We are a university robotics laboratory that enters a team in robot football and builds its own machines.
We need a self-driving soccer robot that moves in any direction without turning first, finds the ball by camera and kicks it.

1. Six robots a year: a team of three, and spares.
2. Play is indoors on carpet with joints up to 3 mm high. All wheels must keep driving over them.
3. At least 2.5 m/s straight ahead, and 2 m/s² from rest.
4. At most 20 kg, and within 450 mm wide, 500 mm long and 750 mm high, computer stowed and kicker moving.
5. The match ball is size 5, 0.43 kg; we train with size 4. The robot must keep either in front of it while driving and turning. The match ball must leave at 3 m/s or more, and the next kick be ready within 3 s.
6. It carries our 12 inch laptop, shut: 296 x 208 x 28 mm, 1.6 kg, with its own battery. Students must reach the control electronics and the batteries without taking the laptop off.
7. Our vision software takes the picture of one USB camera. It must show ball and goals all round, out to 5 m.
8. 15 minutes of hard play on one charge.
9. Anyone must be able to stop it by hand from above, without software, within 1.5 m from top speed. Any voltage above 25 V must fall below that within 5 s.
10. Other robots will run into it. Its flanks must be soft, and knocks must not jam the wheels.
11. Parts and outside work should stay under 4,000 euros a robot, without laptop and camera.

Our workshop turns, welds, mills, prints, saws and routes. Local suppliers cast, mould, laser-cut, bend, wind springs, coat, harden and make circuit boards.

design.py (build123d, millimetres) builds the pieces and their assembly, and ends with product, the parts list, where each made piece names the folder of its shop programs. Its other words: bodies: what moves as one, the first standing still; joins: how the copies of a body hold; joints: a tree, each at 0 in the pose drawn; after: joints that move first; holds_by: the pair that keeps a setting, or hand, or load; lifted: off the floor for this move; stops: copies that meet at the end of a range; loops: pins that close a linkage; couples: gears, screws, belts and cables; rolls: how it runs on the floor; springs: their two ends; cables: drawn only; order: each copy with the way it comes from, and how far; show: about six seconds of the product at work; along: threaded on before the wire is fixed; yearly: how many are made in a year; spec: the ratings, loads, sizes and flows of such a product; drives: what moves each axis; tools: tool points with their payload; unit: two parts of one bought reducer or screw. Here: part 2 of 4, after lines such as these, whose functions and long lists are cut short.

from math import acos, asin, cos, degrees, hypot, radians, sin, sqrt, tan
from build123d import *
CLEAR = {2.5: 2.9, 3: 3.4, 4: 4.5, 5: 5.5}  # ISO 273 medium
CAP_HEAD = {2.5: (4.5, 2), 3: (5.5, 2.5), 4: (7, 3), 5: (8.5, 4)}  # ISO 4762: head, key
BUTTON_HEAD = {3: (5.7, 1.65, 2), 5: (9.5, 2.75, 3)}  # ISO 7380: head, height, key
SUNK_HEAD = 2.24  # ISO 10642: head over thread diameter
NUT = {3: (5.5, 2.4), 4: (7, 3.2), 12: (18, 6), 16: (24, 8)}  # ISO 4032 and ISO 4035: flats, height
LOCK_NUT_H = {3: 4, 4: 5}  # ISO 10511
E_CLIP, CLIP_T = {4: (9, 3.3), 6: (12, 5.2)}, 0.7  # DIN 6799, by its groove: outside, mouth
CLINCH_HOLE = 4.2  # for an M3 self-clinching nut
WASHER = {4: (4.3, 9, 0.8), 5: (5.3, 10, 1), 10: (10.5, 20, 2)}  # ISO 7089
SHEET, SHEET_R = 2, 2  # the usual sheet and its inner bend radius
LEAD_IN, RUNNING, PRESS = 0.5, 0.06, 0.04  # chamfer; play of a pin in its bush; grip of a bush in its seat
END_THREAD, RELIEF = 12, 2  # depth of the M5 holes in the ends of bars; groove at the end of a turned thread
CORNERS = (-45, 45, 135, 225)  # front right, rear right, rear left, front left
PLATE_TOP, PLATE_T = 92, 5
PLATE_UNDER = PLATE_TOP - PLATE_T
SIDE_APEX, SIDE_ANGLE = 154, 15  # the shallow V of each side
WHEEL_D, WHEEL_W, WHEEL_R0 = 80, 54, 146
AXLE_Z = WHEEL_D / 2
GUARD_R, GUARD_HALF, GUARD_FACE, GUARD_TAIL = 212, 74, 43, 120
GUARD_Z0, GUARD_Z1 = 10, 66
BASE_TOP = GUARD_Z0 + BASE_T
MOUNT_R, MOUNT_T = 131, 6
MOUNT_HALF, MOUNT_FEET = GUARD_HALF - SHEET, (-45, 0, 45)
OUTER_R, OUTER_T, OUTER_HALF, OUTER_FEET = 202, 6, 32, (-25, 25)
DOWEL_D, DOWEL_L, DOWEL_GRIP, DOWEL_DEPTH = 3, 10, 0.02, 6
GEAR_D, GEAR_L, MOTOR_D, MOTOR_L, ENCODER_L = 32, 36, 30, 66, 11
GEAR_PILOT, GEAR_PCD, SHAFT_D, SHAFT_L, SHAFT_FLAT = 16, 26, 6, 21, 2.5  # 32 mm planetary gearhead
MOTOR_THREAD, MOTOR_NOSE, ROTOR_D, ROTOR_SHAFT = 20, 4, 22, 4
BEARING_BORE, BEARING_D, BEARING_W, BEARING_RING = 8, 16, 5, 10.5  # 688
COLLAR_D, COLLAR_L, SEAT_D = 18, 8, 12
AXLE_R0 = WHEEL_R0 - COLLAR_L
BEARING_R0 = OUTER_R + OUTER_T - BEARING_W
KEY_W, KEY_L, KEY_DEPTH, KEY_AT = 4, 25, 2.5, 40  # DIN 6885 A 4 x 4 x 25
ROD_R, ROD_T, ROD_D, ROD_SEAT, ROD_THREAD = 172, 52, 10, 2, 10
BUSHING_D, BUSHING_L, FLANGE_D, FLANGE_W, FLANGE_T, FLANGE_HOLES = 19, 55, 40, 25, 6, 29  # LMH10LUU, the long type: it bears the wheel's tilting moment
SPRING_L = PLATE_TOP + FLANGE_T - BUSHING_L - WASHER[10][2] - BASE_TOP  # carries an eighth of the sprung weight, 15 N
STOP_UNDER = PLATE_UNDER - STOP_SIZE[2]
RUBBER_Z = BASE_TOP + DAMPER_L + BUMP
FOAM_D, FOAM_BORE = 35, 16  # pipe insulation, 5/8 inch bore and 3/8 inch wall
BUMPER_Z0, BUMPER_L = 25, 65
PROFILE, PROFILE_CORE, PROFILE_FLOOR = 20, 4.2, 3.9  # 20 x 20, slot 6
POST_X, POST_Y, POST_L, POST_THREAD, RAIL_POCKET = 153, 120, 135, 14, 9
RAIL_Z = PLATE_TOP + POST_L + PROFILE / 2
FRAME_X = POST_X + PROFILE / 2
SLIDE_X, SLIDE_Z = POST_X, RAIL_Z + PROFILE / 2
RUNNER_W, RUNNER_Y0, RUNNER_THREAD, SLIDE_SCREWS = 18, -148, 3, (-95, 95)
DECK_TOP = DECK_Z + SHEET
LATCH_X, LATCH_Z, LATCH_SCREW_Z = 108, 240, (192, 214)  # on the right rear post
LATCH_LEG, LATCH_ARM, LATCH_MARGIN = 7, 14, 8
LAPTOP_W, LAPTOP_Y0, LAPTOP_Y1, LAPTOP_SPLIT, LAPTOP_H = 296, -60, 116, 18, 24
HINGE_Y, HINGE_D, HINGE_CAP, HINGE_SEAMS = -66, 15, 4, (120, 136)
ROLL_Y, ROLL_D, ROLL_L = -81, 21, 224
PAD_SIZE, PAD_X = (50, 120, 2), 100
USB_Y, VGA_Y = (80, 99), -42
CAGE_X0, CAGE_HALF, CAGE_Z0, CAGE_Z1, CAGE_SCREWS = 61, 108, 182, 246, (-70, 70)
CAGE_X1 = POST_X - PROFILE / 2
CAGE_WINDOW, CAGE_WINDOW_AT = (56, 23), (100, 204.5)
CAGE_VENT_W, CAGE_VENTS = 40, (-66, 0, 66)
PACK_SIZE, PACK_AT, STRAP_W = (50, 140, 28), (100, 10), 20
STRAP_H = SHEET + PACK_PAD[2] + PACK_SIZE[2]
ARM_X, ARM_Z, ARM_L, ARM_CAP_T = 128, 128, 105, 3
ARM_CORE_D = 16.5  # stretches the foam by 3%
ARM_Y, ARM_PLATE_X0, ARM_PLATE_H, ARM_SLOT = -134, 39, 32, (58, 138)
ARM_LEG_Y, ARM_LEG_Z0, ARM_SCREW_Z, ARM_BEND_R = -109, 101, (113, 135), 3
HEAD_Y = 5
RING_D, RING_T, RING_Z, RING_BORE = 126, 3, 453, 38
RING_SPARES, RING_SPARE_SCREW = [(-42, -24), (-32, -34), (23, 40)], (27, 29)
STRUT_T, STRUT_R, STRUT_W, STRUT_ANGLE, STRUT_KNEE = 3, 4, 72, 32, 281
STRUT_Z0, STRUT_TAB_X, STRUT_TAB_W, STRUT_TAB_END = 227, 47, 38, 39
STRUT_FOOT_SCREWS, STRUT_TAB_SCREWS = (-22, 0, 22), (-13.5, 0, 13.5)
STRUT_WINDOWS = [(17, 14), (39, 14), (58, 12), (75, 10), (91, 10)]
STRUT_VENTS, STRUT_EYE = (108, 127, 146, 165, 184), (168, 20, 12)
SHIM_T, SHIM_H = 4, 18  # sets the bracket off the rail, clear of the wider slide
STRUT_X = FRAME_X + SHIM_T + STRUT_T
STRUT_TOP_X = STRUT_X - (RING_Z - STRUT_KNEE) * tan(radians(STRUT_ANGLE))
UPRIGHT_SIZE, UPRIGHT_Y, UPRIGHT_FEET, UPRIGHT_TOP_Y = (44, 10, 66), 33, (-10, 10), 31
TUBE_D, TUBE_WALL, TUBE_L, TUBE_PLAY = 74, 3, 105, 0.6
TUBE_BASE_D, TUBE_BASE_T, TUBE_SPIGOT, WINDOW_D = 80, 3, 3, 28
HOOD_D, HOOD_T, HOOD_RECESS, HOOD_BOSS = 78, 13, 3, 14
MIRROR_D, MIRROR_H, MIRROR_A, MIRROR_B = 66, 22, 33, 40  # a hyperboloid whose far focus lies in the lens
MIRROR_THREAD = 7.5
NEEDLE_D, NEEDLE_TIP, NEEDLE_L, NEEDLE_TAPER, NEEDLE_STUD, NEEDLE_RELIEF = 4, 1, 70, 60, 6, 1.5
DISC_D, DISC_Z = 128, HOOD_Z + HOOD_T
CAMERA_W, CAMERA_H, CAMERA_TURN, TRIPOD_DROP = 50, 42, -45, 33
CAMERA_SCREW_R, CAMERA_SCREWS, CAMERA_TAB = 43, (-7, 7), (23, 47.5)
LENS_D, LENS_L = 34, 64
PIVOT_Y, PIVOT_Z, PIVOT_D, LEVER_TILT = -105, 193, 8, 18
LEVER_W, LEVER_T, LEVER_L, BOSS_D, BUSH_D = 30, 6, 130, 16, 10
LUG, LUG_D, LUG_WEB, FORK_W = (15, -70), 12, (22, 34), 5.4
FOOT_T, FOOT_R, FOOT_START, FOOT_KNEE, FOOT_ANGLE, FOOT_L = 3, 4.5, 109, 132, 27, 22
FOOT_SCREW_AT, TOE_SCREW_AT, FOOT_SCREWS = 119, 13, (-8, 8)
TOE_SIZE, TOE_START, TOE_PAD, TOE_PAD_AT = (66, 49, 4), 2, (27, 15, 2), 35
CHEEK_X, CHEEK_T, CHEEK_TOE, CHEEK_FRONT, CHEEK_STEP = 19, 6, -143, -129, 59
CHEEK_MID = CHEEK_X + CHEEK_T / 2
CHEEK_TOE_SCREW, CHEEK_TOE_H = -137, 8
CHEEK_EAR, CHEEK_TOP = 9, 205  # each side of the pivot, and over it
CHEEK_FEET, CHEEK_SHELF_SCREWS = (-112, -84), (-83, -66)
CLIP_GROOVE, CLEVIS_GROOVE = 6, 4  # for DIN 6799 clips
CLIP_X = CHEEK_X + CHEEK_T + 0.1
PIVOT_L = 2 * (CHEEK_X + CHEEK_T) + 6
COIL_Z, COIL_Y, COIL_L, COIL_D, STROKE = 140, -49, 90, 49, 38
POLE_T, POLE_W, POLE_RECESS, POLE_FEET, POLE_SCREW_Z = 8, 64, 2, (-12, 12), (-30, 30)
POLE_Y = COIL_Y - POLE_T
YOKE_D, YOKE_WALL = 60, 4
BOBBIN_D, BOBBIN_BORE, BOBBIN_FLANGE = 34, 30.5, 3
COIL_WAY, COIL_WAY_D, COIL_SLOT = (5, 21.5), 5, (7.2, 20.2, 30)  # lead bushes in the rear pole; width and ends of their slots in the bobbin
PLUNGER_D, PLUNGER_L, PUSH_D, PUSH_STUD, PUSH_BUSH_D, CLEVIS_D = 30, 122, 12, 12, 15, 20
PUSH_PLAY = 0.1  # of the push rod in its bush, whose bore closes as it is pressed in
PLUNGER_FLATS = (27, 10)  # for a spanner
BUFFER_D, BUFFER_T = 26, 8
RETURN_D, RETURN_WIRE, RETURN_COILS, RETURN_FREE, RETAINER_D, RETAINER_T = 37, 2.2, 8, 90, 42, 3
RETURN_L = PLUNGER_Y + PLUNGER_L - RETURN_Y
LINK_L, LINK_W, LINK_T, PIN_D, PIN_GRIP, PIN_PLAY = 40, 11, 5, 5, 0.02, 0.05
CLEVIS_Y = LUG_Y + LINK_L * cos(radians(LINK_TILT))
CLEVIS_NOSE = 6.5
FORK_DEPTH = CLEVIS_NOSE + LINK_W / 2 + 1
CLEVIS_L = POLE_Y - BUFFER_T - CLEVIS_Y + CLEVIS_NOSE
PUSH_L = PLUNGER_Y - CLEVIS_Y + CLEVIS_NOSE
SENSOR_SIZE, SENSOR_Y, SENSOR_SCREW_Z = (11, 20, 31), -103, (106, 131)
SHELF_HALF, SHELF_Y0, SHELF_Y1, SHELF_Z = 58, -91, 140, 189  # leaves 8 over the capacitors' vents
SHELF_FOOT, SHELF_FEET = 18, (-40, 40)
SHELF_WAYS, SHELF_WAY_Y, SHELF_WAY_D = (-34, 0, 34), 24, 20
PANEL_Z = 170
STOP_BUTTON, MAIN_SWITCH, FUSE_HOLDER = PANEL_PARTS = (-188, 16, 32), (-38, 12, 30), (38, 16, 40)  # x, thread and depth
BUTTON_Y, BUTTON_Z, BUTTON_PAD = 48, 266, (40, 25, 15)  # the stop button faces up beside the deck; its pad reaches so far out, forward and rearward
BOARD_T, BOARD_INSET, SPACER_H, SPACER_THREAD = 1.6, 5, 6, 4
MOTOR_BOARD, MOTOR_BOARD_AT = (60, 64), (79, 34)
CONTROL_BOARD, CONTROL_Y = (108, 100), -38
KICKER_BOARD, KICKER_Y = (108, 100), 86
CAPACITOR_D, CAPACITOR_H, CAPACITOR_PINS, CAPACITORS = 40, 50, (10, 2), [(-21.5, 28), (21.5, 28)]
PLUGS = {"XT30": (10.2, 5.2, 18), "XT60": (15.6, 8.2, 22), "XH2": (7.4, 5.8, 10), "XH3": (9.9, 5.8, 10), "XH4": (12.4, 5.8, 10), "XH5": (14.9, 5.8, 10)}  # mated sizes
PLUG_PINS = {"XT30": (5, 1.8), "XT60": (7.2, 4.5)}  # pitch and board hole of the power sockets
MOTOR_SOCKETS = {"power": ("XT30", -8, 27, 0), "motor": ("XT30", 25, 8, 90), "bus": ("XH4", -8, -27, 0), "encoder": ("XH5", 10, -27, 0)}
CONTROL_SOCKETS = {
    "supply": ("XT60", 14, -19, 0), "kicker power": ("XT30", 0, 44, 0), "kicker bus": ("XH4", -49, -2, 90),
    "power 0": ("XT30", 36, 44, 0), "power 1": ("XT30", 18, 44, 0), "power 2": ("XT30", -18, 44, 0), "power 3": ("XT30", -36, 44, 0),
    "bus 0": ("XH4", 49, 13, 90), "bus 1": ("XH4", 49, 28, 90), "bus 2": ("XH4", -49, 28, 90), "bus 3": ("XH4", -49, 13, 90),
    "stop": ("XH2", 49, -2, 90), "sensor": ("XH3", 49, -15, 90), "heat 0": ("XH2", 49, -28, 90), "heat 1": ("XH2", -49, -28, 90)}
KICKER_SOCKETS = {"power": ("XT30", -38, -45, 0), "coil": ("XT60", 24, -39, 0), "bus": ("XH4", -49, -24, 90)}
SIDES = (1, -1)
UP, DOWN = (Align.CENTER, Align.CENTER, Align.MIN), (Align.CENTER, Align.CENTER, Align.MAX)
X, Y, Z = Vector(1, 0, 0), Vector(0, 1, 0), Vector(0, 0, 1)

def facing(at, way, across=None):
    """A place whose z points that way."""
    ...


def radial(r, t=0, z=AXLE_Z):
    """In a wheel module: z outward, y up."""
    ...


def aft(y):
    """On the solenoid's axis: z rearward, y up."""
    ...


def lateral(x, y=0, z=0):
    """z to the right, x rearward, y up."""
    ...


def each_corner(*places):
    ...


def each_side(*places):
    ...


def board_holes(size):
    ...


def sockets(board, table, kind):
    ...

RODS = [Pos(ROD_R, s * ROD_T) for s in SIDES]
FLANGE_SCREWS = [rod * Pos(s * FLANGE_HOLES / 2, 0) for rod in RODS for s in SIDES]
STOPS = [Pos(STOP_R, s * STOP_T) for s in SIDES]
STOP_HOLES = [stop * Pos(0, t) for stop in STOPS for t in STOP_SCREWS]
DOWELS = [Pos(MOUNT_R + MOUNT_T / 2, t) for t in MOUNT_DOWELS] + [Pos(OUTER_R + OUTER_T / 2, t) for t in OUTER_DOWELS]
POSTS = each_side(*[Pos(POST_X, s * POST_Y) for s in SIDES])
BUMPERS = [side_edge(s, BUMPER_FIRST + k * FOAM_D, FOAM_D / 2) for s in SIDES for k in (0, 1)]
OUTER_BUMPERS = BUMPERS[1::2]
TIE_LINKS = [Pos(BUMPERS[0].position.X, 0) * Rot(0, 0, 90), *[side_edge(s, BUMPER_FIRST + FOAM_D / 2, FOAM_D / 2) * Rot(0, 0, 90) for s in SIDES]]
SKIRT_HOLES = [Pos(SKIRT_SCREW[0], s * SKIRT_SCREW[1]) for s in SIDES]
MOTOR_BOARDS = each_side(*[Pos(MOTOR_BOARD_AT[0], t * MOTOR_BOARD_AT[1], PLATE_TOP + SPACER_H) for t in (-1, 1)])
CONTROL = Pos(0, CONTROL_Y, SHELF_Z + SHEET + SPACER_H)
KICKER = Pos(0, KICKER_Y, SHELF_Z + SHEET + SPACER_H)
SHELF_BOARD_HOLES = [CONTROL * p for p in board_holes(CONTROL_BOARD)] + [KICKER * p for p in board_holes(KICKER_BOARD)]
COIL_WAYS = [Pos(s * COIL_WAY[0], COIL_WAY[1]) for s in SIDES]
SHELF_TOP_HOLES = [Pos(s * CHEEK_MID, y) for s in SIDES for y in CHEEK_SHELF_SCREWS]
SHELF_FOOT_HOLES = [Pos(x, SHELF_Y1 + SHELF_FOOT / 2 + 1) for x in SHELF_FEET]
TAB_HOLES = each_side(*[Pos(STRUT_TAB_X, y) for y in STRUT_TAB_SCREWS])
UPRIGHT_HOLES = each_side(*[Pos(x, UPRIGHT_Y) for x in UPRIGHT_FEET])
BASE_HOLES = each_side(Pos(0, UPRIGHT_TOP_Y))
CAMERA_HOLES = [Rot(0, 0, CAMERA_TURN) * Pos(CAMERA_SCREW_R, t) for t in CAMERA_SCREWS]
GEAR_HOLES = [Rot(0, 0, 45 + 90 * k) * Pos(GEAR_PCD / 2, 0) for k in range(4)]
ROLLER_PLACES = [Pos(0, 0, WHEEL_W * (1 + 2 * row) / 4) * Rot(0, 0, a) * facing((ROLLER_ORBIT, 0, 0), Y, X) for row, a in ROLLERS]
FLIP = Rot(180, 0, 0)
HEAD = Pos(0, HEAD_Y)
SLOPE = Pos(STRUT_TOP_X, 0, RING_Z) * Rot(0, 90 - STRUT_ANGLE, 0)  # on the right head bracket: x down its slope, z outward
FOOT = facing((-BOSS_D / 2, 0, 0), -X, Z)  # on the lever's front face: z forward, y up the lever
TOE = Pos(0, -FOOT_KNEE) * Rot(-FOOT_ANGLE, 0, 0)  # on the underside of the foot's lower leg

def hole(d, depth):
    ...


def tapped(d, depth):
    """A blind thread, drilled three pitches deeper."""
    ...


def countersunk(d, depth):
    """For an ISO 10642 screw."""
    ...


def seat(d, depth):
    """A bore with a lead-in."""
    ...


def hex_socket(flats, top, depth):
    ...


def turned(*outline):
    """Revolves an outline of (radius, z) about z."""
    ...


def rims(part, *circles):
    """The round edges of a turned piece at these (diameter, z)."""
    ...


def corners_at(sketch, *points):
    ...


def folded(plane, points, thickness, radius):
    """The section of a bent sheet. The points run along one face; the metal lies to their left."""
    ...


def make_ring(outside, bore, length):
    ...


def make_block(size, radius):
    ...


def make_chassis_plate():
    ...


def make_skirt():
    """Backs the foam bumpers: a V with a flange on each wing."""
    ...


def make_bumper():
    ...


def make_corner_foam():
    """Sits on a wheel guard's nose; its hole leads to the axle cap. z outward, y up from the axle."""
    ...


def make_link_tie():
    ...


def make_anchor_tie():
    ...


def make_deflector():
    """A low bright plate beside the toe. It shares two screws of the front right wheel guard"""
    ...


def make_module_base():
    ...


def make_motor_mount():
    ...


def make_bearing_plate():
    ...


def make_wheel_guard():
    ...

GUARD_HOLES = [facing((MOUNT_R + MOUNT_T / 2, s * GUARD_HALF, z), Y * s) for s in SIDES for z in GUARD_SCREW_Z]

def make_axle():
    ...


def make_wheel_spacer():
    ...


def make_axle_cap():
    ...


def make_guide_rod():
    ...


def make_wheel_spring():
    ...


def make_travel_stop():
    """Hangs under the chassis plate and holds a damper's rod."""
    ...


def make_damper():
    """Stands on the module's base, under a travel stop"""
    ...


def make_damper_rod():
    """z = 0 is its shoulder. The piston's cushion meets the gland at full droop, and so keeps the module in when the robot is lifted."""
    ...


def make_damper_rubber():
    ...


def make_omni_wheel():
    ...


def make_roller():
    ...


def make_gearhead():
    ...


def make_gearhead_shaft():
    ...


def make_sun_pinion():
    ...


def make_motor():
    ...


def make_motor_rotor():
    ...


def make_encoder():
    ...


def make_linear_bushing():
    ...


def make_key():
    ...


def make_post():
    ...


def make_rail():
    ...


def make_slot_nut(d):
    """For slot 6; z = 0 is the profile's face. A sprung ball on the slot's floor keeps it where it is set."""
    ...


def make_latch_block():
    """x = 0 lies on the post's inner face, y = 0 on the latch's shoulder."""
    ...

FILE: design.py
def make_battery_cage():
    """A tray with three walls; x = 0 lies on the rail, z = 0 is its underside."""
    width, height, bend = CAGE_X1 - CAGE_X0, CAGE_Z1 - CAGE_Z0, SHEET + SHEET_R
    ends = [(-CAGE_HALF, height), (-CAGE_HALF, 0), (CAGE_HALF, 0), (CAGE_HALF, height)]
    window_z = CAGE_WINDOW_AT[1] - CAGE_Z0
    with BuildPart() as cage:
        extrude(folded(Plane.YZ.offset(-width), ends, SHEET, SHEET_R), width - bend - 2)
        extrude(folded(Plane.XZ, [(-20, 0), (0, 0), (0, height)], SHEET, SHEET_R), CAGE_HALF - bend - 2, both=True)
        with BuildSketch(Plane.XZ):
            with Locations((CAGE_WINDOW_AT[0] - CAGE_X1, window_z)):
                RectangleRounded(*CAGE_WINDOW, 4)
        extrude(amount=CAGE_HALF, both=True, mode=Mode.SUBTRACT)
        with BuildSketch(Plane.YZ):
            with Locations(*[(y, window_z) for y in CAGE_VENTS]):
                RectangleRounded(CAGE_VENT_W, CAGE_WINDOW[1], 4)
            with Locations(*[(y, RAIL_Z - CAGE_Z0) for y in CAGE_SCREWS]):
                Circle(CLEAR[4] / 2)
        extrude(amount=-SHEET, mode=Mode.SUBTRACT)
        with BuildSketch():
            with Locations(*[(PACK_AT[0] - CAGE_X1 + s * (PACK_SIZE[0] / 2 + 1), 0) for s in SIDES]):
                SlotOverall(STRAP_W + 6, 4, rotation=90)
        extrude(amount=SHEET, mode=Mode.SUBTRACT)
    return cage.part


def make_strap():
    with BuildPart() as strap:
        with BuildSketch(Plane.XZ):
            RectangleRounded(PACK_SIZE[0] + 3, STRAP_H + 3, 1.5)
            Rectangle(PACK_SIZE[0], STRAP_H, mode=Mode.SUBTRACT)
        extrude(amount=STRAP_W / 2, both=True)
    return strap.part


def make_laptop():
    """Shut, with its hinge and battery toward the front."""
    seam = 0.6
    with BuildPart() as laptop:
        with BuildSketch() as base:
            with Locations((0, (HINGE_Y - 6 + LAPTOP_Y1) / 2)):
                Rectangle(LAPTOP_W, LAPTOP_Y1 - HINGE_Y + 6)
            fillet(base.vertices(), 10)
        extrude(amount=LAPTOP_SPLIT - seam)
        chamfer(laptop.edges().group_by(Axis.Z)[0], 3)
        with BuildSketch(Plane.XY.offset(LAPTOP_SPLIT)) as lid:
            with Locations((0, (LAPTOP_Y0 + LAPTOP_Y1) / 2)):
                Rectangle(LAPTOP_W, LAPTOP_Y1 - LAPTOP_Y0)
            fillet(lid.vertices().group_by(Axis.Y)[-1], 10)
        extrude(amount=LAPTOP_H - LAPTOP_SPLIT)
        fillet(laptop.edges().group_by(Axis.Z)[-1].sort_by(Axis.Y)[1:], 2)
        with Locations((0, (LAPTOP_Y0 + LAPTOP_Y1) / 2, LAPTOP_SPLIT)):
            Box(LAPTOP_W - 10, LAPTOP_Y1 - LAPTOP_Y0 - 10, seam, align=DOWN)
        with Locations(lateral(0, ROLL_Y, ROLL_D / 2)):
            Cylinder(ROLL_D / 2, ROLL_L)  # battery
        with Locations((0, ROLL_Y + 8, 0)):
            Box(ROLL_L, 16, LAPTOP_SPLIT - 4, align=UP)
        with Locations(lateral(0, HINGE_Y, LAPTOP_H - 4)):
            Cylinder(HINGE_D / 2, LAPTOP_W, mode=Mode.SUBTRACT)
            Cylinder(HINGE_D / 2, LAPTOP_W - 2 * HINGE_CAP)
        with Locations(*[lateral(s * x, HINGE_Y, LAPTOP_H - 4) for x in HINGE_SEAMS for s in SIDES]):
            Cylinder(HINGE_D / 2 + seam, seam, mode=Mode.SUBTRACT)  # seams between the knuckles
            Cylinder(HINGE_D / 2 - seam, seam)
        with Locations(*[(-LAPTOP_W / 2 + 4, y, LAPTOP_SPLIT / 2) for y in USB_Y]):
            Box(8, 12, 4.5, mode=Mode.SUBTRACT)  # USB A
        with Locations((LAPTOP_W / 2 - 20, HINGE_Y - 6, 7)):
            Box(12, 10, 7, mode=Mode.SUBTRACT)  # network socket
        with BuildSketch(Plane.YZ.offset(LAPTOP_W / 2)):
            with Locations((VGA_Y, LAPTOP_SPLIT / 2 + 1)):
                RectangleRounded(20, 11, 1)
                Trapezoid(16.4, 8, 80, rotation=180, mode=Mode.SUBTRACT)  # VGA socket, DE-15
        extrude(amount=-4, mode=Mode.SUBTRACT)
    return laptop.part


def make_hinge_cap():
    with BuildPart() as cap:
        Cylinder(HINGE_D / 2, HINGE_CAP, align=UP)
        chamfer(cap.edges().sort_by(Axis.Z)[-1], 1)
    return cap.part


def make_usb_plug():
    with BuildPart() as plug:
        Box(12, 4.52, 8, align=DOWN)  # USB A, gripped by the socket
        with BuildSketch():
            RectangleRounded(16, 8, 2)
        extrude(amount=12)
    return plug.part


# ================================================================ ball arms
def make_arm_bracket_right():
    """x = 0 lies on the post's outer face, y = 0 is the front face, z = 0 the arm's axis."""
    tip, leg, top, drop = ARM_PLATE_X0 - FRAME_X, ARM_LEG_Y - ARM_Y, ARM_PLATE_H / 2, ARM_LEG_Z0 - ARM_Z
    with BuildPart() as bracket:
        extrude(folded(Plane.XY, [(tip, 0), (SHEET, 0), (SHEET, leg)], SHEET, ARM_BEND_R), top, both=True)
        with Locations((SHEET / 2, leg, drop)):
            Box(SHEET, leg - SHEET - ARM_BEND_R - 1.5, top - drop, align=(Align.CENTER, Align.MAX, Align.MIN))
        fillet(bracket.edges().filter_by(Axis.Y).group_by(Axis.X)[0], 4)
        fillet(bracket.edges().filter_by(Axis.X).group_by(Axis.Z)[0], 3)
        with BuildSketch(Plane.XZ):
            with Locations((sum(ARM_SLOT) / 2 - FRAME_X, 0)):
                SlotCenterToCenter(ARM_SLOT[1] - ARM_SLOT[0], CLEAR[5])
        extrude(amount=-SHEET, mode=Mode.SUBTRACT)
        with Locations(*[lateral(SHEET, -POST_Y - ARM_Y, z - ARM_Z) for z in ARM_SCREW_Z]):
            hole(CLEAR[4], SHEET)
    return bracket.part


def make_arm_bracket_left():
    with BuildPart() as bracket:
        add(make_arm_bracket_right())
        mirror(about=Plane.YZ, mode=Mode.REPLACE)
    return bracket.part


def make_arm_core():
    with BuildPart() as core:
        Cylinder(ARM_CORE_D / 2, ARM_L, align=UP)
        chamfer(core.edges().filter_by(GeomType.CIRCLE), 1)
        with Locations(FLIP, Pos(0, 0, ARM_L)):
            tapped(5, END_THREAD)
    return core.part


def make_arm_sleeve():
    return make_ring(FOAM_D, FOAM_BORE, ARM_L)


def make_arm_cap():
    with BuildPart() as cap:
        Cylinder(FOAM_D / 2, ARM_CAP_T, align=UP)
        chamfer(rims(cap, (FOAM_D, ARM_CAP_T)), LEAD_IN)
        with Locations((0, 0, ARM_CAP_T)):
            hole(CLEAR[5], ARM_CAP_T)
    return cap.part


# ================================================================ camera head
def make_head_bracket():
    """The right one as it stands: x from the head's axis, z from the floor."""
    slope = Plane(SLOPE)
    shoulder = 5  # down the slope, clear of the tab's bend
    with BuildPart() as bracket:
        extrude(folded(Plane.XZ, [(STRUT_X, STRUT_Z0), (STRUT_X, STRUT_KNEE), (STRUT_TOP_X, RING_Z), (STRUT_TAB_END, RING_Z)], STRUT_T, STRUT_R), STRUT_W / 2, both=True)
        with Locations(*[SLOPE * Pos(shoulder - 20, s * (STRUT_TAB_W / 2 + 10)) for s in SIDES]):
            Box(40, 20, 60, mode=Mode.SUBTRACT)
        with BuildSketch(slope):
            for along, width in STRUT_WINDOWS:
                with Locations((along, -2)):
                    RectangleRounded(width, STRUT_W - 18, 1.5)
            with Locations(*[(along, -19) for along in STRUT_VENTS]):
                RectangleRounded(4, 18, 1.5)
            with Locations(STRUT_EYE[:2]):
                Circle(STRUT_EYE[2] / 2)
        extrude(amount=-STRUT_T, mode=Mode.SUBTRACT)
        with Locations(*[lateral(STRUT_X, y, RAIL_Z) for y in STRUT_FOOT_SCREWS]):
            hole(CLEAR[4], STRUT_T)
        with Locations(*[(STRUT_TAB_X, y, RING_Z) for y in STRUT_TAB_SCREWS]):
            hole(CLEAR[4], STRUT_T)
    return bracket.part


def make_bracket_shim():
    with BuildPart() as shim:
        with BuildSketch():
            RectangleRounded(STRUT_W, SHIM_H, 2)
            with Locations(*[(y, 0) for y in STRUT_FOOT_SCREWS]):
                Circle(CLEAR[5] / 2, mode=Mode.SUBTRACT)
        extrude(amount=SHIM_T)
    return shim.part


def make_head_ring():
    with BuildPart() as ring:
        with BuildSketch():
            Circle(RING_D / 2)
            Circle(RING_BORE / 2, mode=Mode.SUBTRACT)
            with Locations(*TAB_HOLES):
                Circle(CLEAR[4] / 2, mode=Mode.SUBTRACT)
            with Locations(*UPRIGHT_HOLES, *CAMERA_HOLES, *[Pos(p) for p in (*RING_SPARES, RING_SPARE_SCREW)]):
                Circle(CLEAR[3] / 2, mode=Mode.SUBTRACT)
        extrude(amount=RING_T)
    return ring.part


def make_upright():
    with BuildPart() as upright:
        Box(*UPRIGHT_SIZE, align=UP)
        with Locations(*[Pos(x, 0) * FLIP for x in UPRIGHT_FEET]):
            tapped(3, 8)
        with Locations((0, UPRIGHT_TOP_Y - UPRIGHT_Y, UPRIGHT_SIZE[2])):
            tapped(2.5, 8)
    return upright.part


def make_tube_base():
    spigot, top = TUBE_D - 2 * TUBE_WALL - TUBE_PLAY, TUBE_BASE_T + TUBE_SPIGOT
    with BuildPart() as base:
        Cylinder(TUBE_BASE_D / 2, TUBE_BASE_T, align=UP)
        Cylinder(spigot / 2, top, align=UP)
        chamfer(rims(base, (spigot, top), (TUBE_BASE_D, TUBE_BASE_T)), LEAD_IN)
        with Locations((0, 0, top)):
            seat(WINDOW_D, top)
            with Locations(*BASE_HOLES):
                hole(CLEAR[2.5], top)
    return base.part


def make_clear_tube():
    return make_ring(TUBE_D, TUBE_D - 2 * TUBE_WALL, TUBE_L)


def make_mirror_cap():
    top = HOOD_T + SHEET
    with BuildPart() as cap:
        Cylinder(HOOD_D / 2, HOOD_T, align=UP)
        Cylinder(HOOD_BOSS / 2, top, align=UP)  # centres the top disc
        chamfer(rims(cap, (HOOD_D, HOOD_T), (HOOD_BOSS, top)), LEAD_IN)
        with Locations(FLIP):
            seat(TUBE_D + TUBE_PLAY, HOOD_RECESS)
        with Locations((0, 0, top)):
            countersunk(4, top)
    return cap.part


def mirror_rise(r):
    return MIRROR_B * (sqrt(1 + (r / MIRROR_A) ** 2) - 1)


def make_mirror():
    rim, flat = MIRROR_D / 2, NEEDLE_D / 2 + 0.5
    stations = [flat + (rim - flat) * k / 8 for k in range(9)]
    curve = [(r, mirror_rise(r) - mirror_rise(flat)) for r in stations]
    with BuildPart() as mirror_part:
        with BuildSketch(Plane.XZ):
            with BuildLine():
                for k in range(0, 8, 2):
                    ThreePointArc(*curve[k : k + 3])
                Polyline(curve[-1], (rim, MIRROR_H), (0, MIRROR_H), (0, 0), curve[0])
            make_face()
        revolve(axis=Axis.Z)
        with Locations(FLIP):
            tapped(3, NEEDLE_STUD + 1)
        with Locations((0, 0, MIRROR_H)):
            tapped(4, MIRROR_THREAD)
    return mirror_part.part


def make_needle():
    """Stops reflections from the inside of the tube."""
    r = NEEDLE_D / 2
    with BuildPart() as needle:
        turned((0, -NEEDLE_L), (NEEDLE_TIP / 2, -NEEDLE_L), (r, NEEDLE_TAPER - NEEDLE_L), (r, 0), (1.15, 0), (1.15, NEEDLE_RELIEF), (1.5, NEEDLE_RELIEF), (1.5, NEEDLE_STUD - 0.4), (1.1, NEEDLE_STUD), (0, NEEDLE_STUD))
    return needle.part


def make_top_disc():
    with BuildPart() as disc:
        with BuildSketch():
            Circle(DISC_D / 2)
            Circle(HOOD_BOSS / 2 + 0.15, mode=Mode.SUBTRACT)
        extrude(amount=SHEET)
    return disc.part


def make_camera_bracket():
    """x outward from the lens axis, z = 0 under the ring."""
    face, (tab_w, tab_end), shoulder = CAMERA_W / 2, CAMERA_TAB, 6
    with BuildPart() as bracket:
        extrude(folded(Plane.XZ, [(tab_end, 0), (face, 0), (face, -CAMERA_H - 1)], SHEET, SHEET_R), tab_w / 2, both=True)
        with BuildSketch(Plane.YZ.offset(face)):
            with Locations((0, -shoulder)):
                RectangleRounded(CAMERA_W + 2, CAMERA_H + 1 - shoulder, 4, align=(Align.CENTER, Align.MAX))
        extrude(amount=SHEET)
        with Locations(lateral(face + SHEET, 0, -TRIPOD_DROP)):
            hole(6.8, SHEET)
        with Locations(*[(CAMERA_SCREW_R, t) for t in CAMERA_SCREWS]):
            hole(CLEAR[3], SHEET)
    return bracket.part


def make_camera():
    with BuildPart() as camera:
        with BuildSketch():
            RectangleRounded(CAMERA_W, CAMERA_W, 4)
        extrude(amount=-CAMERA_H)
        hole(25.4, 6)  # C-mount
        with Locations(lateral(CAMERA_W / 2, 0, -TRIPOD_DROP)):
            hole(6.35, 8)  # 1/4-20 tripod socket
        with Locations((-CAMERA_W / 2 + 4, 0, -CAMERA_H / 2)):
            Box(8, 4.5, 12, mode=Mode.SUBTRACT)  # USB socket
        with Locations((10, -CAMERA_W / 2, -CAMERA_H / 2 + 6)):
            Box(12, 12, 18, align=(Align.CENTER, Align.MAX, Align.CENTER))  # trigger socket
    return camera.part


def make_lens():
    with BuildPart() as lens:
        Cylinder(25.4 / 2, 4, align=DOWN)  # C-mount
        Cylinder(LENS_D / 2 - 2, LENS_L, align=UP)
        for z, width in ((0, 8), (12, 3), (18, 3), (28, 14), (48, LENS_L - 48)):
            with Locations((0, 0, z)):
                Cylinder(LENS_D / 2, width, align=UP)
        with Locations((0, 0, LENS_L)):
            hole(WINDOW_D - 2, 3)
    return lens.part


# ================================================================ kicker
def make_lever():
    """z along the pivot, y up the bar, x rearward."""
    front, back = -BOSS_D / 2, LEVER_T - BOSS_D / 2
    web = [(back, LUG[1] + LUG_WEB[0]), (back, LUG[1] - LUG_WEB[1])]
    with BuildPart() as lever:
        with BuildSketch() as side:
            tip = LUG[0] + LUG_D / 2
            nose = [(tip, LUG[1] - LUG_D / 2), (tip, LUG[1] + LUG_D / 2)]
            Polygon((front, 0), (front, -LEVER_L), (back, -LEVER_L), web[1], *nose, web[0], (back, 0), align=None)
            Circle(BOSS_D / 2)
            fillet(corners_at(side, *web, (back, -BOSS_D / 2)), 6.5)
            fillet(corners_at(side, *nose), 5)
            Circle(BUSH_D / 2, mode=Mode.SUBTRACT)
            with Locations(LUG):
                Circle((PIN_D - PIN_GRIP) / 2, mode=Mode.SUBTRACT)
        extrude(amount=LEVER_W / 2, both=True)
        with Locations((LUG[0] - LINK_W / 2 - 1.5, LUG[1])):
            Box(20, 60, FORK_W, align=(Align.MIN, Align.CENTER, Align.CENTER), mode=Mode.SUBTRACT)
        with Locations(*[FOOT * Pos(x, -FOOT_SCREW_AT) for x in FOOT_SCREWS]):
            hole(3, LEVER_T)
    return lever.part


def make_foot():
    """x across, y up the lever, z = 0 on the lever's face."""
    end = (TOE * Pos(0, -FOOT_L)).position
    with BuildPart() as foot:
        extrude(folded(Plane.YZ, [(end.Y, end.Z), (-FOOT_KNEE, 0), (-FOOT_START, 0)], FOOT_T, FOOT_R), LEVER_W / 2, both=True)
        with Locations(*FOOT_HOLES):
            countersunk(3, FOOT_T)
    return foot.part


FOOT_HOLES = [leg * Pos(x, 0, FOOT_T) for leg in (Pos(0, -FOOT_SCREW_AT), TOE * Pos(0, -TOE_SCREW_AT)) for x in FOOT_SCREWS]


def make_toe_plate():
    with BuildPart() as toe:
        with BuildSketch():
            with Locations((0, -TOE_START)):
                RectangleRounded(*TOE_SIZE[:2], 1.5, align=(Align.CENTER, Align.MAX))
        extrude(amount=-TOE_SIZE[2])
        with Locations(*[(x, -TOE_SCREW_AT) for x in FOOT_SCREWS]):
            hole(3, TOE_SIZE[2])
    return toe.part


def make_toe_pad():
    return make_block(TOE_PAD, 2)


def make_cheek():
    """x rearward, y = 0 on the chassis plate."""
    top = SHELF_Z - PLATE_TOP
    ear = [(PIVOT_Y + s * CHEEK_EAR, CHEEK_TOP - PLATE_TOP) for s in SIDES]
    nooks = [(CHEEK_FRONT, CHEEK_TOE_H), (CHEEK_FRONT + 10, CHEEK_STEP), (PIVOT_Y + CHEEK_EAR, top)]
    with BuildPart() as cheek:
        with BuildSketch() as side:
            Polygon((CHEEK_TOE, 0), (POLE_Y, 0), (POLE_Y, top), nooks[2], *ear, nooks[1], (CHEEK_FRONT, CHEEK_STEP), nooks[0], (CHEEK_TOE, CHEEK_TOE_H), align=None)
            fillet(corners_at(side, *nooks), 3.5)
            fillet(corners_at(side, *ear), 6)
        extrude(amount=CHEEK_T)
        with Locations(*[Pos(PIVOT_Y, PIVOT_Z - PLATE_TOP) * face for face in (Pos(0, 0, CHEEK_T), FLIP)]):
            seat(PIVOT_D, CHEEK_T)
        for d, places in ((9, [(CLEVIS_Y, COIL_Z)]), (3, [(SENSOR_Y, z) for z in SENSOR_SCREW_Z])):
            with Locations(*[(y, z - PLATE_TOP, CHEEK_T) for y, z in places]):
                hole(d, CHEEK_T)
        with Locations(facing((CHEEK_TOE_SCREW, CHEEK_TOE_H, CHEEK_T / 2), Y)):
            hole(CLEAR[3], CHEEK_TOE_H)
        with Locations(
            *[facing((y, 0, CHEEK_T / 2), -Y) for y in CHEEK_FEET],
            *[facing((y, top, CHEEK_T / 2), Y) for y in CHEEK_SHELF_SCREWS],
            *[facing((POLE_Y, COIL_Z - PLATE_TOP + z, CHEEK_T / 2), X) for z in POLE_SCREW_Z],
        ):
            tapped(3, 8.5)
    return cheek.part


def make_pivot_pin():
    with BuildPart() as pin:
        Cylinder((PIVOT_D - RUNNING) / 2, PIVOT_L)
        chamfer(pin.edges().filter_by(GeomType.CIRCLE), LEAD_IN)
        for s in SIDES:
            with BuildSketch(Plane.XY.offset(s * CLIP_X)):
                Circle(PIVOT_D / 2)
                Circle(CLIP_GROOVE / 2, mode=Mode.SUBTRACT)
            extrude(amount=s * (CLIP_T + 0.05), mode=Mode.SUBTRACT)
    return pin.part


def make_pivot_bush():
    flange, length, outside = CHEEK_X - LEVER_W / 2 - 0.1, 10, BUSH_D + PRESS
    with BuildPart() as bush:
        Cylinder(outside / 2, length, align=DOWN)
        Cylinder(7, flange, align=UP)
        chamfer(rims(bush, (outside, -length)), 0.3)
        with Locations((0, 0, flange)):
            seat(PIVOT_D, flange + length)
    return bush.part


def make_link():
    with BuildPart() as link:
        with BuildSketch():
            with Locations((LINK_L / 2, 0)):
                SlotCenterToCenter(LINK_L, LINK_W)
            with Locations((0, 0), (LINK_L, 0)):
                Circle((PIN_D + PIN_PLAY) / 2, mode=Mode.SUBTRACT)
        extrude(amount=LINK_T)
    return link.part


def make_push_rod():
    """Stainless, so that it carries no flux."""
    shank = PUSH_D - PUSH_PLAY
    with BuildPart() as rod:
        Cylinder(CLEVIS_D / 2, CLEVIS_L, align=UP)
        Cylinder(shank / 2, PUSH_L, align=UP)
        Cylinder(3, PUSH_L + PUSH_STUD, align=UP)
        chamfer(rims(rod, (CLEVIS_D, 0), (shank, PUSH_L)), 0.3)
        chamfer(rims(rod, (6, PUSH_L + PUSH_STUD)), 0.7)
        with BuildSketch(Plane.XY.offset(PUSH_L)):
            Circle(3)
            Circle(2.3, mode=Mode.SUBTRACT)
        extrude(amount=RELIEF, mode=Mode.SUBTRACT)
        Box(FORK_W, CLEVIS_D, FORK_DEPTH, align=UP, mode=Mode.SUBTRACT)
        with Locations(lateral(CLEVIS_D / 2, 0, CLEVIS_NOSE)):
            hole(PIN_D + PIN_PLAY, CLEVIS_D)
    return rod.part


def make_clevis_pin():
    """Slips in by hand; z = 0 is under its head."""
    r, groove = PIN_D / 2, CLEVIS_D + 0.1
    with BuildPart() as pin:
        turned((0, 2), (4, 2), (4, 0), (r, 0), (r, -groove), (CLEVIS_GROOVE / 2, -groove), (CLEVIS_GROOVE / 2, -groove - CLIP_T - 0.05), (r, -groove - CLIP_T - 0.05), (r, -CLEVIS_D - 3), (0, -CLEVIS_D - 3))
        chamfer(rims(pin, (PIN_D, -CLEVIS_D - 3)), 0.8)
    return pin.part


def make_plunger():
    with BuildPart() as plunger:
        Cylinder(PLUNGER_D / 2, PLUNGER_L, align=UP)
        chamfer(plunger.edges().filter_by(GeomType.CIRCLE), 1)
        with Locations(FLIP):
            tapped(6, PUSH_STUD + 2)
        with Locations((0, 0, PLUNGER_L)):
            tapped(5, END_THREAD)
        with Locations(*[(s * (PLUNGER_FLATS[0] / 2 + 2), 0, PLUNGER_L) for s in SIDES]):
            Box(4, PLUNGER_D, PLUNGER_FLATS[1], align=DOWN, mode=Mode.SUBTRACT)
    return plunger.part


def make_spring_retainer():
    return make_ring(RETAINER_D, CLEAR[5], RETAINER_T)


def make_return_spring():
    return make_ring(RETURN_D, RETURN_D - 2 * RETURN_WIRE, RETURN_L)


def make_buffer():
    return make_ring(BUFFER_D, PUSH_D + 1, BUFFER_T)


def make_rod_bush():
    outside, length = PUSH_BUSH_D + PRESS, POLE_T - POLE_RECESS
    with BuildPart() as bush:
        Cylinder(outside / 2, length, align=UP)
        chamfer(rims(bush, (outside, length)), 0.3)
        with Locations((0, 0, length)):
            hole(PUSH_D, length)
    return bush.part


def pole_feet():
    with Locations(*[facing((x, PLATE_TOP - COIL_Z, POLE_T / 2), -Y) for x in POLE_FEET]):
        tapped(4, 9)


def make_front_pole():
    with BuildPart() as pole:
        with BuildSketch() as outline:
            Rectangle(POLE_W, 2 * (COIL_Z - PLATE_TOP))
            fillet(outline.vertices().group_by(Axis.Y)[-1], 3)
        extrude(amount=POLE_T)
        with Locations((0, 0, POLE_T)):
            hole(BOBBIN_D + 0.1, POLE_RECESS)
            hole(PUSH_BUSH_D, POLE_T)
            with Locations(*[(s * CHEEK_MID, z) for s in SIDES for z in POLE_SCREW_Z]):
                hole(CLEAR[3], POLE_T)
        pole_feet()
    return pole.part


def make_rear_pole():
    with BuildPart() as pole:
        with BuildSketch():
            Circle(POLE_W / 2)
            Rectangle(POLE_W, COIL_Z - PLATE_TOP, align=(Align.CENTER, Align.MAX))
        extrude(amount=POLE_T)
        with Locations((0, 0, POLE_T)):
            hole(BOBBIN_D + 0.1, POLE_T)
            with Locations(*COIL_WAYS):
                hole(COIL_WAY_D, POLE_T)
        pole_feet()
    return pole.part


def make_lead_bush():
    """Lines a lead's way through the rear pole. Its collar is shut in between pole and winding, in the bobbin's slot, and keeps the coil from turning."""
    collar, tip = 0.2 - BOBBIN_FLANGE, POLE_T + 1
    with BuildPart() as bush:
        turned((1.6, collar), (3.5, collar), (3.5, 0), (COIL_WAY_D / 2, 0), (COIL_WAY_D / 2, tip - 0.3), (COIL_WAY_D / 2 - 0.3, tip), (1.6, tip))
    return bush.part


def make_yoke_tube():
    return make_ring(YOKE_D, YOKE_D - 2 * YOKE_WALL, COIL_L)


def lead_slots():
    """In the bobbin's rear flange; they reach the core, where the winding starts."""
    width, start, end = COIL_SLOT
    with BuildSketch() as slots:
        with Locations(*[(s * COIL_WAY[0], (start + end) / 2) for s in SIDES]):
            SlotCenterToCenter(end - start, width, rotation=90)
    return slots.sketch


def make_bobbin():
    with BuildPart() as bobbin:
        with Locations((0, 0, -POLE_RECESS)):
            Cylinder(BOBBIN_D / 2, POLE_RECESS + COIL_L + POLE_T, align=UP)
        with Locations((0, 0, 0), (0, 0, COIL_L - BOBBIN_FLANGE)):
            Cylinder(YOKE_D / 2 - YOKE_WALL - 0.2, BOBBIN_FLANGE, align=UP)
        with Locations((0, 0, COIL_L + POLE_T)):
            hole(BOBBIN_BORE, POLE_RECESS + COIL_L + POLE_T)
        extrude(Pos(0, 0, COIL_L) * lead_slots(), -BOBBIN_FLANGE, mode=Mode.SUBTRACT)
    return bobbin.part


def make_coil():
    return make_ring(COIL_D, BOBBIN_D, COIL_L - 2 * BOBBIN_FLANGE)


def make_ball_sensor():
    """x outward from the cheek, y rearward from its screws, z from the lower screw."""
    wide, deep, high = SENSOR_SIZE
    with BuildPart() as sensor:
        with Locations((0, 3, -3)):
            Box(wide, deep, high, align=(Align.MIN, Align.MAX, Align.MIN))
        with Locations(*[lateral(wide, 0, z - SENSOR_SCREW_Z[0]) for z in SENSOR_SCREW_Z]):
            hole(3.2, wide)
        with Locations(*[facing((wide / 2, 3 - deep, z), -Y) for z in (8, 17)]):
            hole(7, 1)
    return sensor.part


# ================================================================ shelf, boards and switches
def make_shelf():
    """Carries the control and kicker boards; its rear wall is the switch panel."""
    top = SHELF_Z + SHEET
    line = [(SHELF_Y1 + SHELF_FOOT, PLATE_TOP + SHEET), (SHELF_Y1, PLATE_TOP + SHEET), (SHELF_Y1, top), (SHELF_Y0, top)]
    with BuildPart() as shelf:
        extrude(folded(Plane.YZ, line, SHEET, SHEET_R), SHELF_HALF, both=True)
        with Locations(*[(s * SHELF_HALF, SHELF_Y1 + SHEET_R + 1, PLATE_TOP) for s in SIDES]):
            Box(16, SHELF_FOOT, SHEET, align=(Align.CENTER, Align.MIN, Align.MIN), mode=Mode.SUBTRACT)  # clears the travel stops' screws
        fillet(shelf.edges().filter_by(Axis.Z).group_by(Axis.Y)[0] + shelf.edges().filter_by(Axis.Z).group_by(Axis.Y)[-1], 4)
        for d, places in ((SHELF_WAY_D, [Pos(x, SHELF_WAY_Y) for x in SHELF_WAYS]), (CLEAR[3], SHELF_TOP_HOLES), (CLINCH_HOLE, SHELF_BOARD_HOLES)):
            with Locations(*[(p.position.X, p.position.Y, top) for p in places]):
                hole(d, SHEET)
        with Locations(*[p * Pos(0, 0, PLATE_TOP + SHEET) for p in SHELF_FOOT_HOLES]):
            hole(CLEAR[4], SHEET)
        for place, (_, d, _) in zip(PANEL[1:], PANEL_PARTS[1:]):
            with Locations(place):
                hole(d + 0.4, SHEET)
        with Locations(aft(SHELF_Y1)):
            hole(RETAINER_D + 4, SHEET)  # the plunger comes out this way
    return shelf.part


PANEL = [facing((STOP_BUTTON[0], BUTTON_Y, BUTTON_Z), Z, Y), *[facing((x, SHELF_Y1, PANEL_Z), Y, Z) for x, _, _ in PANEL_PARTS[1:]]]


def make_stop_bracket():
    """Shares the left head bracket's foot screws, and holds the stop button where a palm meets it from above, with the deck in or out"""
    (out, front, rear), screws = BUTTON_PAD, [HEAD_Y + y for y in STRUT_FOOT_SCREWS]
    line = [(STOP_BUTTON[0] - out, BUTTON_Z - SHEET), (-STRUT_X - SHEET, BUTTON_Z - SHEET), (-STRUT_X - SHEET, STRUT_Z0)]
    with BuildPart() as bracket:
        extrude(folded(Plane.XZ.offset(-BUTTON_Y - rear), line, SHEET, SHEET_R), front + rear, dir=-Y)
        with Locations((-STRUT_X - SHEET / 2, BUTTON_Y, RAIL_Z)):
            Box(SHEET, BUTTON_Y - screws[0] + 8, PROFILE, align=(Align.CENTER, Align.MAX, Align.CENTER))
        fillet(bracket.edges().filter_by(Axis.Z).group_by(Axis.X)[0] + bracket.edges().filter_by(Axis.X).group_by(Axis.Y)[0], 4)
        with Locations(PANEL[0]):
            hole(STOP_BUTTON[1] + 0.4, SHEET)
        with Locations(*[lateral(-STRUT_X, y, RAIL_Z) for y in screws]):
            hole(CLEAR[4], SHEET)
    return bracket.part


def make_board_spacer():
    """A hexagon standoff, screwed in by its own stud."""
    with BuildPart() as spacer:
        with BuildSketch():
            RegularPolygon(NUT[3][0] / 2, 6, major_radius=False)
        extrude(amount=SPACER_H)
        Cylinder(1.5, SPACER_H, align=DOWN)
        chamfer(rims(spacer, (3, -SPACER_H)), 0.3)
        with Locations((0, 0, SPACER_H)):
            hole(3, SPACER_THREAD)
    return spacer.part


def make_board(size, table, capacitors=()):
    with BuildPart() as board:
        with BuildSketch():
            RectangleRounded(*size, 2)
            with Locations(*board_holes(size)):
                Circle(1.6, mode=Mode.SUBTRACT)
            for (pitch, d), places in (*[(pins, sockets(Pos(0, 0, -BOARD_T), table, kind)) for kind, pins in PLUG_PINS.items()], (CAPACITOR_PINS, [Pos(p) * Rot(0, 0, 90) for p in capacitors])):
                with Locations(*[p * Pos(s * pitch / 2, 0) for p in places for s in SIDES]):
                    Circle(d / 2, mode=Mode.SUBTRACT)
        extrude(amount=BOARD_T)
    return board.part


def make_motor_board():
    return make_board(MOTOR_BOARD, MOTOR_SOCKETS)

def make_control_board():
    return make_board(CONTROL_BOARD, CONTROL_SOCKETS)


def make_kicker_board():
    return make_board(KICKER_BOARD, KICKER_SOCKETS, CAPACITORS)


def make_plug(kind):
    """A keyed plug in its board socket."""
    long, wide, high = PLUGS[kind]
    with BuildPart() as plug:
        with BuildSketch() as outline:
            Rectangle(long, wide)
            chamfer(outline.vertices().group_by(Axis.X)[0], wide / 4 if kind.startswith("XT") else 0.4)
        extrude(amount=high)
        with Locations(*[(0, s * wide / 2, high * 0.6) for s in SIDES]):
            Box(long, 0.8, 0.8, mode=Mode.SUBTRACT)
    return plug.part


def make_capacitor():
    with BuildPart() as can:
        Cylinder(CAPACITOR_D / 2, CAPACITOR_H, align=UP)
        fillet(can.edges().sort_by(Axis.Z)[-1], 1.5)
    return can.part


def make_controller():
    """A processor module on its pin headers, with a mini USB plug in it."""
    with BuildPart() as module:
        with Locations(*[(s * 7.6, 0) for s in SIDES]):
            Box(2.5, 38, 8.5, align=UP)
        with Locations((0, 0, 8.5)):
            Box(18, 43, BOARD_T, align=UP)
        with Locations((0, 18, 8.5 + BOARD_T)):
            Box(7.7, 9, 4, align=UP)
        with Locations((0, 30, 8.5)):
            Box(11, 15, 7, align=UP)
    return module.part


def solder_tabs(depth):
    with Locations(*[(0, 4 * s, -depth) for s in SIDES]):
        Box(4.8, 0.8, 10, align=UP)


def make_panel_part(sizes, head):
    """Goes into the panel from outside: body and thread, then the outline of its head."""
    _, d, depth = sizes
    with BuildPart() as part:
        turned((0, 6 - depth), (d / 2 - 1, 6 - depth), (d / 2 - 1, -14), (d / 2, -14), (d / 2, 0), *head)
        solder_tabs(depth)
    return part.part


def make_stop_button():
    return make_panel_part(STOP_BUTTON, [(11, 0), (11, 6), (6, 6), (6, 11), (15, 13), (15, 18), (10, 21), (0, 22)])


def make_fuse_holder():
    return make_panel_part(FUSE_HOLDER, [(10, 0), (10, 3), (7, 3), (7, 12), (0, 12)])


def make_main_switch():
    """Its body lies behind the panel, and its nut outside."""
    _, d, depth = MAIN_SWITCH
    with BuildPart() as switch:
        turned((0, -SHEET), (d / 2, -SHEET), (d / 2, 9), (1.5, 9), (2.8, 24), (0, 26))
        with Locations((0, 0, -SHEET)):
            Box(15, 29, depth - SHEET - 10, align=DOWN)
        solder_tabs(depth)
    return switch.part


def make_grommet(d, wall):
    """For a hole d in a wall that lies on z = 0."""
    r, bore = d / 2, d / 2 - 2
    with BuildPart() as grommet:
        turned((bore, -1.5), (r + 0.2, -1.5), (r + 0.7, 0), (r, 0), (r, wall), (r + 1.5, wall), (r + 1.5, wall + 1.5), (bore, wall + 1.5))
    return grommet.part


def make_battery_plug():
    with BuildPart() as plug:
        Box(14, 9, 20)
        with Locations((0, -5, 0)):
            Box(5, 2, 10)  # latch
    return plug.part


# ================================================================ standard parts
def make_cap_screw(d, length):
    head, key = CAP_HEAD[d]
    with BuildPart() as screw:
        Cylinder(head / 2, d, align=UP)
        Cylinder(d / 2, length, align=DOWN)
        chamfer(rims(screw, (head, d), (d, -length)), d / 10)
        hex_socket(key, d, d / 2)
    return screw.part


def make_button_screw(d, length):
    head, high, key = BUTTON_HEAD[d]
    with BuildPart() as screw:
        turned((0, -length), (0.38 * d, -length), (d / 2, 0.12 * d - length), (d / 2, 0), (head / 2, 0), (head / 2, 0.15 * high), (0.45 * head, 0.4 * high), (0.3 * head, 0.85 * high), (0.2 * head, high), (0, high))
        hex_socket(key, high, high * 0.7)
    return screw.part


def make_sunk_screw(d, length):
    with BuildPart() as screw:
        turned((0, -length), (0.4 * d, -length), (d / 2, d / 10 - length), (d / 2, (1 - SUNK_HEAD) * d / 2), (SUNK_HEAD * d / 2, 0), (0, 0))
        hex_socket((d + 1) / 2, 0, 0.44 * d)
    return screw.part


def make_set_screw(d, length):
    with BuildPart() as screw:
        Cylinder(d / 2, length, align=DOWN)
        chamfer(rims(screw, (d, -length)), 0.12 * d)
        hex_socket(d / 2, 0, d / 2)
    return screw.part


def make_tripod_screw():
    with BuildPart() as screw:
        Cylinder(6.35 / 2, 8, align=DOWN)
        Cylinder(5.5, 3.4, align=UP)
        fillet(screw.edges().sort_by(Axis.Z)[-1], 2)
        hex_socket(4, 3.4, 2.2)
    return screw.part


def make_nut(d):
    flats, high = NUT[d]
    with BuildPart() as nut:
        with BuildSketch():
            RegularPolygon(flats / 2, 6, major_radius=False)
            Circle(d / 2, mode=Mode.SUBTRACT)
        extrude(amount=high)
    return nut.part


def make_lock_nut(d):
    flats, high = NUT[d]
    with BuildPart() as nut:
        add(make_nut(d))
        turned((d / 2, high), (0.47 * flats, high), (0.4 * flats, LOCK_NUT_H[d]), (d / 2, LOCK_NUT_H[d]))
    return nut.part


def make_clinch_nut():
    with BuildPart() as nut:
        turned((1.5, -0.9), (CLINCH_HOLE / 2, -0.9), (CLINCH_HOLE / 2, 0), (3.15, 0), (3.15, 1.5), (1.5, 1.5))
    return nut.part


def make_washer(d):
    bore, outside, thick = WASHER[d]
    return make_ring(outside, bore, thick)


def make_pin(d, length):
    with BuildPart() as pin:
        Cylinder(d / 2, length, align=UP)
        chamfer(pin.edges().filter_by(GeomType.CIRCLE), d / 10)
    return pin.part


def make_e_clip(groove):
    outside, mouth = E_CLIP[groove]
    with BuildPart() as clip:
        with BuildSketch():
            Circle(outside / 2)
            Circle(groove / 2, mode=Mode.SUBTRACT)
            Rectangle(outside, mouth, align=(Align.MIN, Align.CENTER), mode=Mode.SUBTRACT)
        extrude(amount=CLIP_T)
    return clip.part


# ================================================================ assembly
def put(piece, places):
    return [place * piece for place in places]


def raised(z, places, turn=Location()):
    return [Pos(0, 0, z) * p * turn for p in places]


ON_AXLE = radial(AXLE_R0)
SLIDES = [Pos(s * SLIDE_X, 0, SLIDE_Z) for s in SIDES]
SLIDE_HOLES = [Pos(s * POST_X, y, SLIDE_Z) * Rot(0, 0, 90) for s in SIDES for y in SLIDE_SCREWS]
STRUT_HOLES = [facing((s * FRAME_X, HEAD_Y + y, RAIL_Z), X * s, Y) for s in SIDES for y in STRUT_FOOT_SCREWS]
CAGE_HOLES = [facing((s * CAGE_X1, y, RAIL_Z), X * -s, Y) for s in SIDES for y in CAGE_SCREWS]
ARM_HOLES = [facing((s * FRAME_X, -POST_Y, z), X * s, Z) for s in SIDES for z in ARM_SCREW_Z]
LATCH_HOLES = [facing((CAGE_X1, POST_Y, z), -X, Z) for z in LATCH_SCREW_Z]
LATCH = Pos(LATCH_X, POST_Y, LATCH_Z)
ARMS = [facing((s * ARM_X, ARM_Y, ARM_Z), -Y, X) for s in SIDES]
LAPTOP = Pos(0, 0, DECK_TOP + PAD_SIZE[2])
LAPTOP_PORTS = [LAPTOP * facing((-LAPTOP_W / 2, y, LAPTOP_SPLIT / 2), -X, Y) for y in USB_Y]
CAMERA = HEAD * Pos(0, 0, RING_Z) * Rot(0, 0, CAMERA_TURN)
CAMERA_PORT = CAMERA * facing((-CAMERA_W / 2, 0, -CAMERA_H / 2), -X, Z)
PACKS = [Pos(s * PACK_AT[0], PACK_AT[1], CAGE_Z0 + SHEET) for s in SIDES]
BATTERY_PLUGS = [Pos(102, -128, 178), facing((-100, -88, 203), Y, X)]
CHARGE_PLUG = Pos(104, -141, 158) * Rot(-50, 0, 0)
BOARDS = [(b, MOTOR_SOCKETS) for b in MOTOR_BOARDS] + [(CONTROL, CONTROL_SOCKETS), (KICKER, KICKER_SOCKETS)]
PLUG_PLACES = {kind: [p for board, table in BOARDS for p in sockets(board, table, kind)] for kind in PLUGS}
WASHER_T = WASHER[4][2]
GUARD_SCREWS = [p * Pos(0, 0, SHEET if n in (2, 3) else 0) for n, p in enumerate(each_corner(*GUARD_HOLES))]  # two hold the deflector too
LEFT_EDGE = HEAD * Rot(0, 0, 180) * SLOPE * Pos(0, -STRUT_W / 2)  # the left head bracket's rear edge

if __name__ == "__main__":
    assembly = Compound(children=[
        Pos(0, 0, PLATE_TOP) * make_chassis_plate(),  # Chassis plate-1
        *put(make_module_base(), each_corner(Pos(0, 0, GUARD_Z0))),  # Module base
        *put(make_motor_mount(), each_corner(radial(MOUNT_R))),  # Motor mount
        *put(make_bearing_plate(), each_corner(radial(OUTER_R))),  # Bearing plate
        *put(make_wheel_guard(), each_corner(Pos())),  # Wheel guard
        *put(make_corner_foam(), each_corner(radial(GUARD_R))),  # Corner foam
        *put(make_gearhead(), each_corner(radial(MOUNT_R))),  # Gearhead
        *put(make_gearhead_shaft(), each_corner(radial(MOUNT_R))),  # Gearhead shaft
        *put(make_motor(), each_corner(radial(MOUNT_R - GEAR_L))),  # Motor
        *put(make_motor_rotor(), each_corner(radial(MOUNT_R - GEAR_L))),  # Motor rotor
        *put(make_sun_pinion(), each_corner(radial(MOUNT_R - GEAR_L + MOTOR_NOSE + 0.5))),  # Sun pinion
        *put(make_encoder(), each_corner(radial(MOUNT_R - GEAR_L - MOTOR_L))),  # Encoder
        *put(make_sunk_screw(3, 10), each_corner(*[radial(MOUNT_R + MOUNT_T) * p for p in GEAR_HOLES])),  # Gearhead screw
        *put(make_axle(), each_corner(ON_AXLE)),  # Axle
        *put(make_set_screw(4, 6), each_corner(Pos(AXLE_R0 + COLLAR_L / 2, 0, AXLE_Z + SHAFT_FLAT + 6))),  # Axle set screw
        *put(make_key(), each_corner(Pos(AXLE_R0 + KEY_AT, 0, AXLE_Z + SEAT_D / 2 - KEY_DEPTH))),  # Key
        *put(make_omni_wheel(), each_corner(radial(WHEEL_R0))),  # Omni wheel
        *put(make_roller(), each_corner(*[radial(WHEEL_R0) * p for p in ROLLER_PLACES])),  # Roller
        *put(make_wheel_spacer(), each_corner(radial(WHEEL_R0 + WHEEL_W))),  # Wheel spacer
        *put(make_ring(10.6, BEARING_BORE, BEARING_W), each_corner(radial(BEARING_R0))),  # Bearing inner ring
        *put(make_ring(BEARING_D, 10.8, BEARING_W), each_corner(radial(BEARING_R0))),  # Bearing outer ring
        *put(make_axle_cap(), each_corner(radial(BEARING_R0 + BEARING_W))),  # Axle cap
        *put(make_sunk_screw(3, 12), each_corner(*[Pos(MOUNT_R + MOUNT_T / 2, t, GUARD_Z0) * FLIP for t in MOUNT_FEET])),  # Mount screw
        *put(make_sunk_screw(3, 12), each_corner(*[Pos(OUTER_R + OUTER_T / 2, t, GUARD_Z0) * FLIP for t in OUTER_FEET])),  # Bearing plate screw
        *put(make_pin(DOWEL_D, DOWEL_L), each_corner(*raised(BASE_TOP - DOWEL_L / 2, DOWELS))),  # Dowel
        *put(make_button_screw(3, 8), GUARD_SCREWS),  # Guard screw
        *put(make_guide_rod(), each_corner(*raised(BASE_TOP - ROD_SEAT, RODS))),  # Guide rod
        *put(make_sunk_screw(4, 12), each_corner(*raised(GUARD_Z0, RODS, FLIP))),  # Rod screw
        *put(make_wheel_spring(), each_corner(*raised(BASE_TOP, RODS))),  # Wheel spring
        *put(make_washer(10), each_corner(*raised(BASE_TOP + SPRING_L, RODS))),  # Spring washer
        *put(make_linear_bushing(), each_corner(*raised(PLATE_TOP, RODS))),  # Linear bushing
        *put(make_cap_screw(4, 6), each_corner(*raised(PLATE_TOP + FLANGE_T - 4, FLANGE_SCREWS))),  # Bushing screw
        *put(make_travel_stop(), each_corner(*raised(PLATE_UNDER, STOPS))),  # Travel stop
        *put(make_cap_screw(4, 12), each_corner(*raised(PLATE_TOP, STOP_HOLES))),  # Stop screw
        *put(make_damper(), each_corner(*raised(BASE_TOP, STOPS))),  # Damper
        *put(make_damper_rod(), each_corner(*raised(STOP_UNDER, STOPS))),  # Damper rod
        *put(make_damper_rubber(), each_corner(*raised(RUBBER_Z, STOPS))),  # Damper rubber
        *put(make_skirt(), each_side(Pos(SIDE_APEX, 0, PLATE_UNDER))),  # Skirt
        *put(make_cap_screw(4, 14), each_side(*raised(PLATE_TOP, SKIRT_HOLES))),  # Skirt screw
        *put(make_lock_nut(4), each_side(*raised(PLATE_UNDER - SHEET, SKIRT_HOLES, FLIP))),  # Skirt nut
        *put(make_bumper(), each_side(*raised(BUMPER_Z0, BUMPERS))),  # Bumper
        *put(make_link_tie(), each_side(*raised(BUMPER_Z0, TIE_LINKS))),  # Link tie
        *put(make_anchor_tie(), each_side(*raised(BUMPER_Z0, OUTER_BUMPERS))),  # Anchor tie
        Rot(0, 0, CORNERS[0]) * make_deflector(),  # Deflector-1
        *put(make_post(), raised(PLATE_TOP, POSTS)),  # Post
        *put(make_cap_screw(5, 16), raised(PLATE_UNDER, POSTS, FLIP)),  # Post screw
        *put(make_rail(), [facing((s * POST_X, 0, RAIL_Z), -Y, X) for s in SIDES]),  # Rail
        *put(make_cap_screw(5, 25), raised(RAIL_Z + PROFILE_FLOOR, POSTS)),  # Rail screw
        *put(make_slot_nut(4), STRUT_HOLES + CAGE_HOLES + ARM_HOLES + LATCH_HOLES),  # Slot nut
        *put(make_washer(4), [p * Pos(0, 0, SHEET) for p in CAGE_HOLES + ARM_HOLES]),  # Slot washer
        *put(make_cap_screw(4, 8), [p * Pos(0, 0, SHEET + WASHER_T) for p in CAGE_HOLES + ARM_HOLES]),  # Slot screw
        facing((CAGE_X1, POST_Y, LATCH_Z), -Y, X) * make_latch_block(),  # Latch block-1
        *put(make_cap_screw(4, 12), [p * Pos(0, 0, LATCH_LEG) for p in LATCH_HOLES]),  # Latch screw
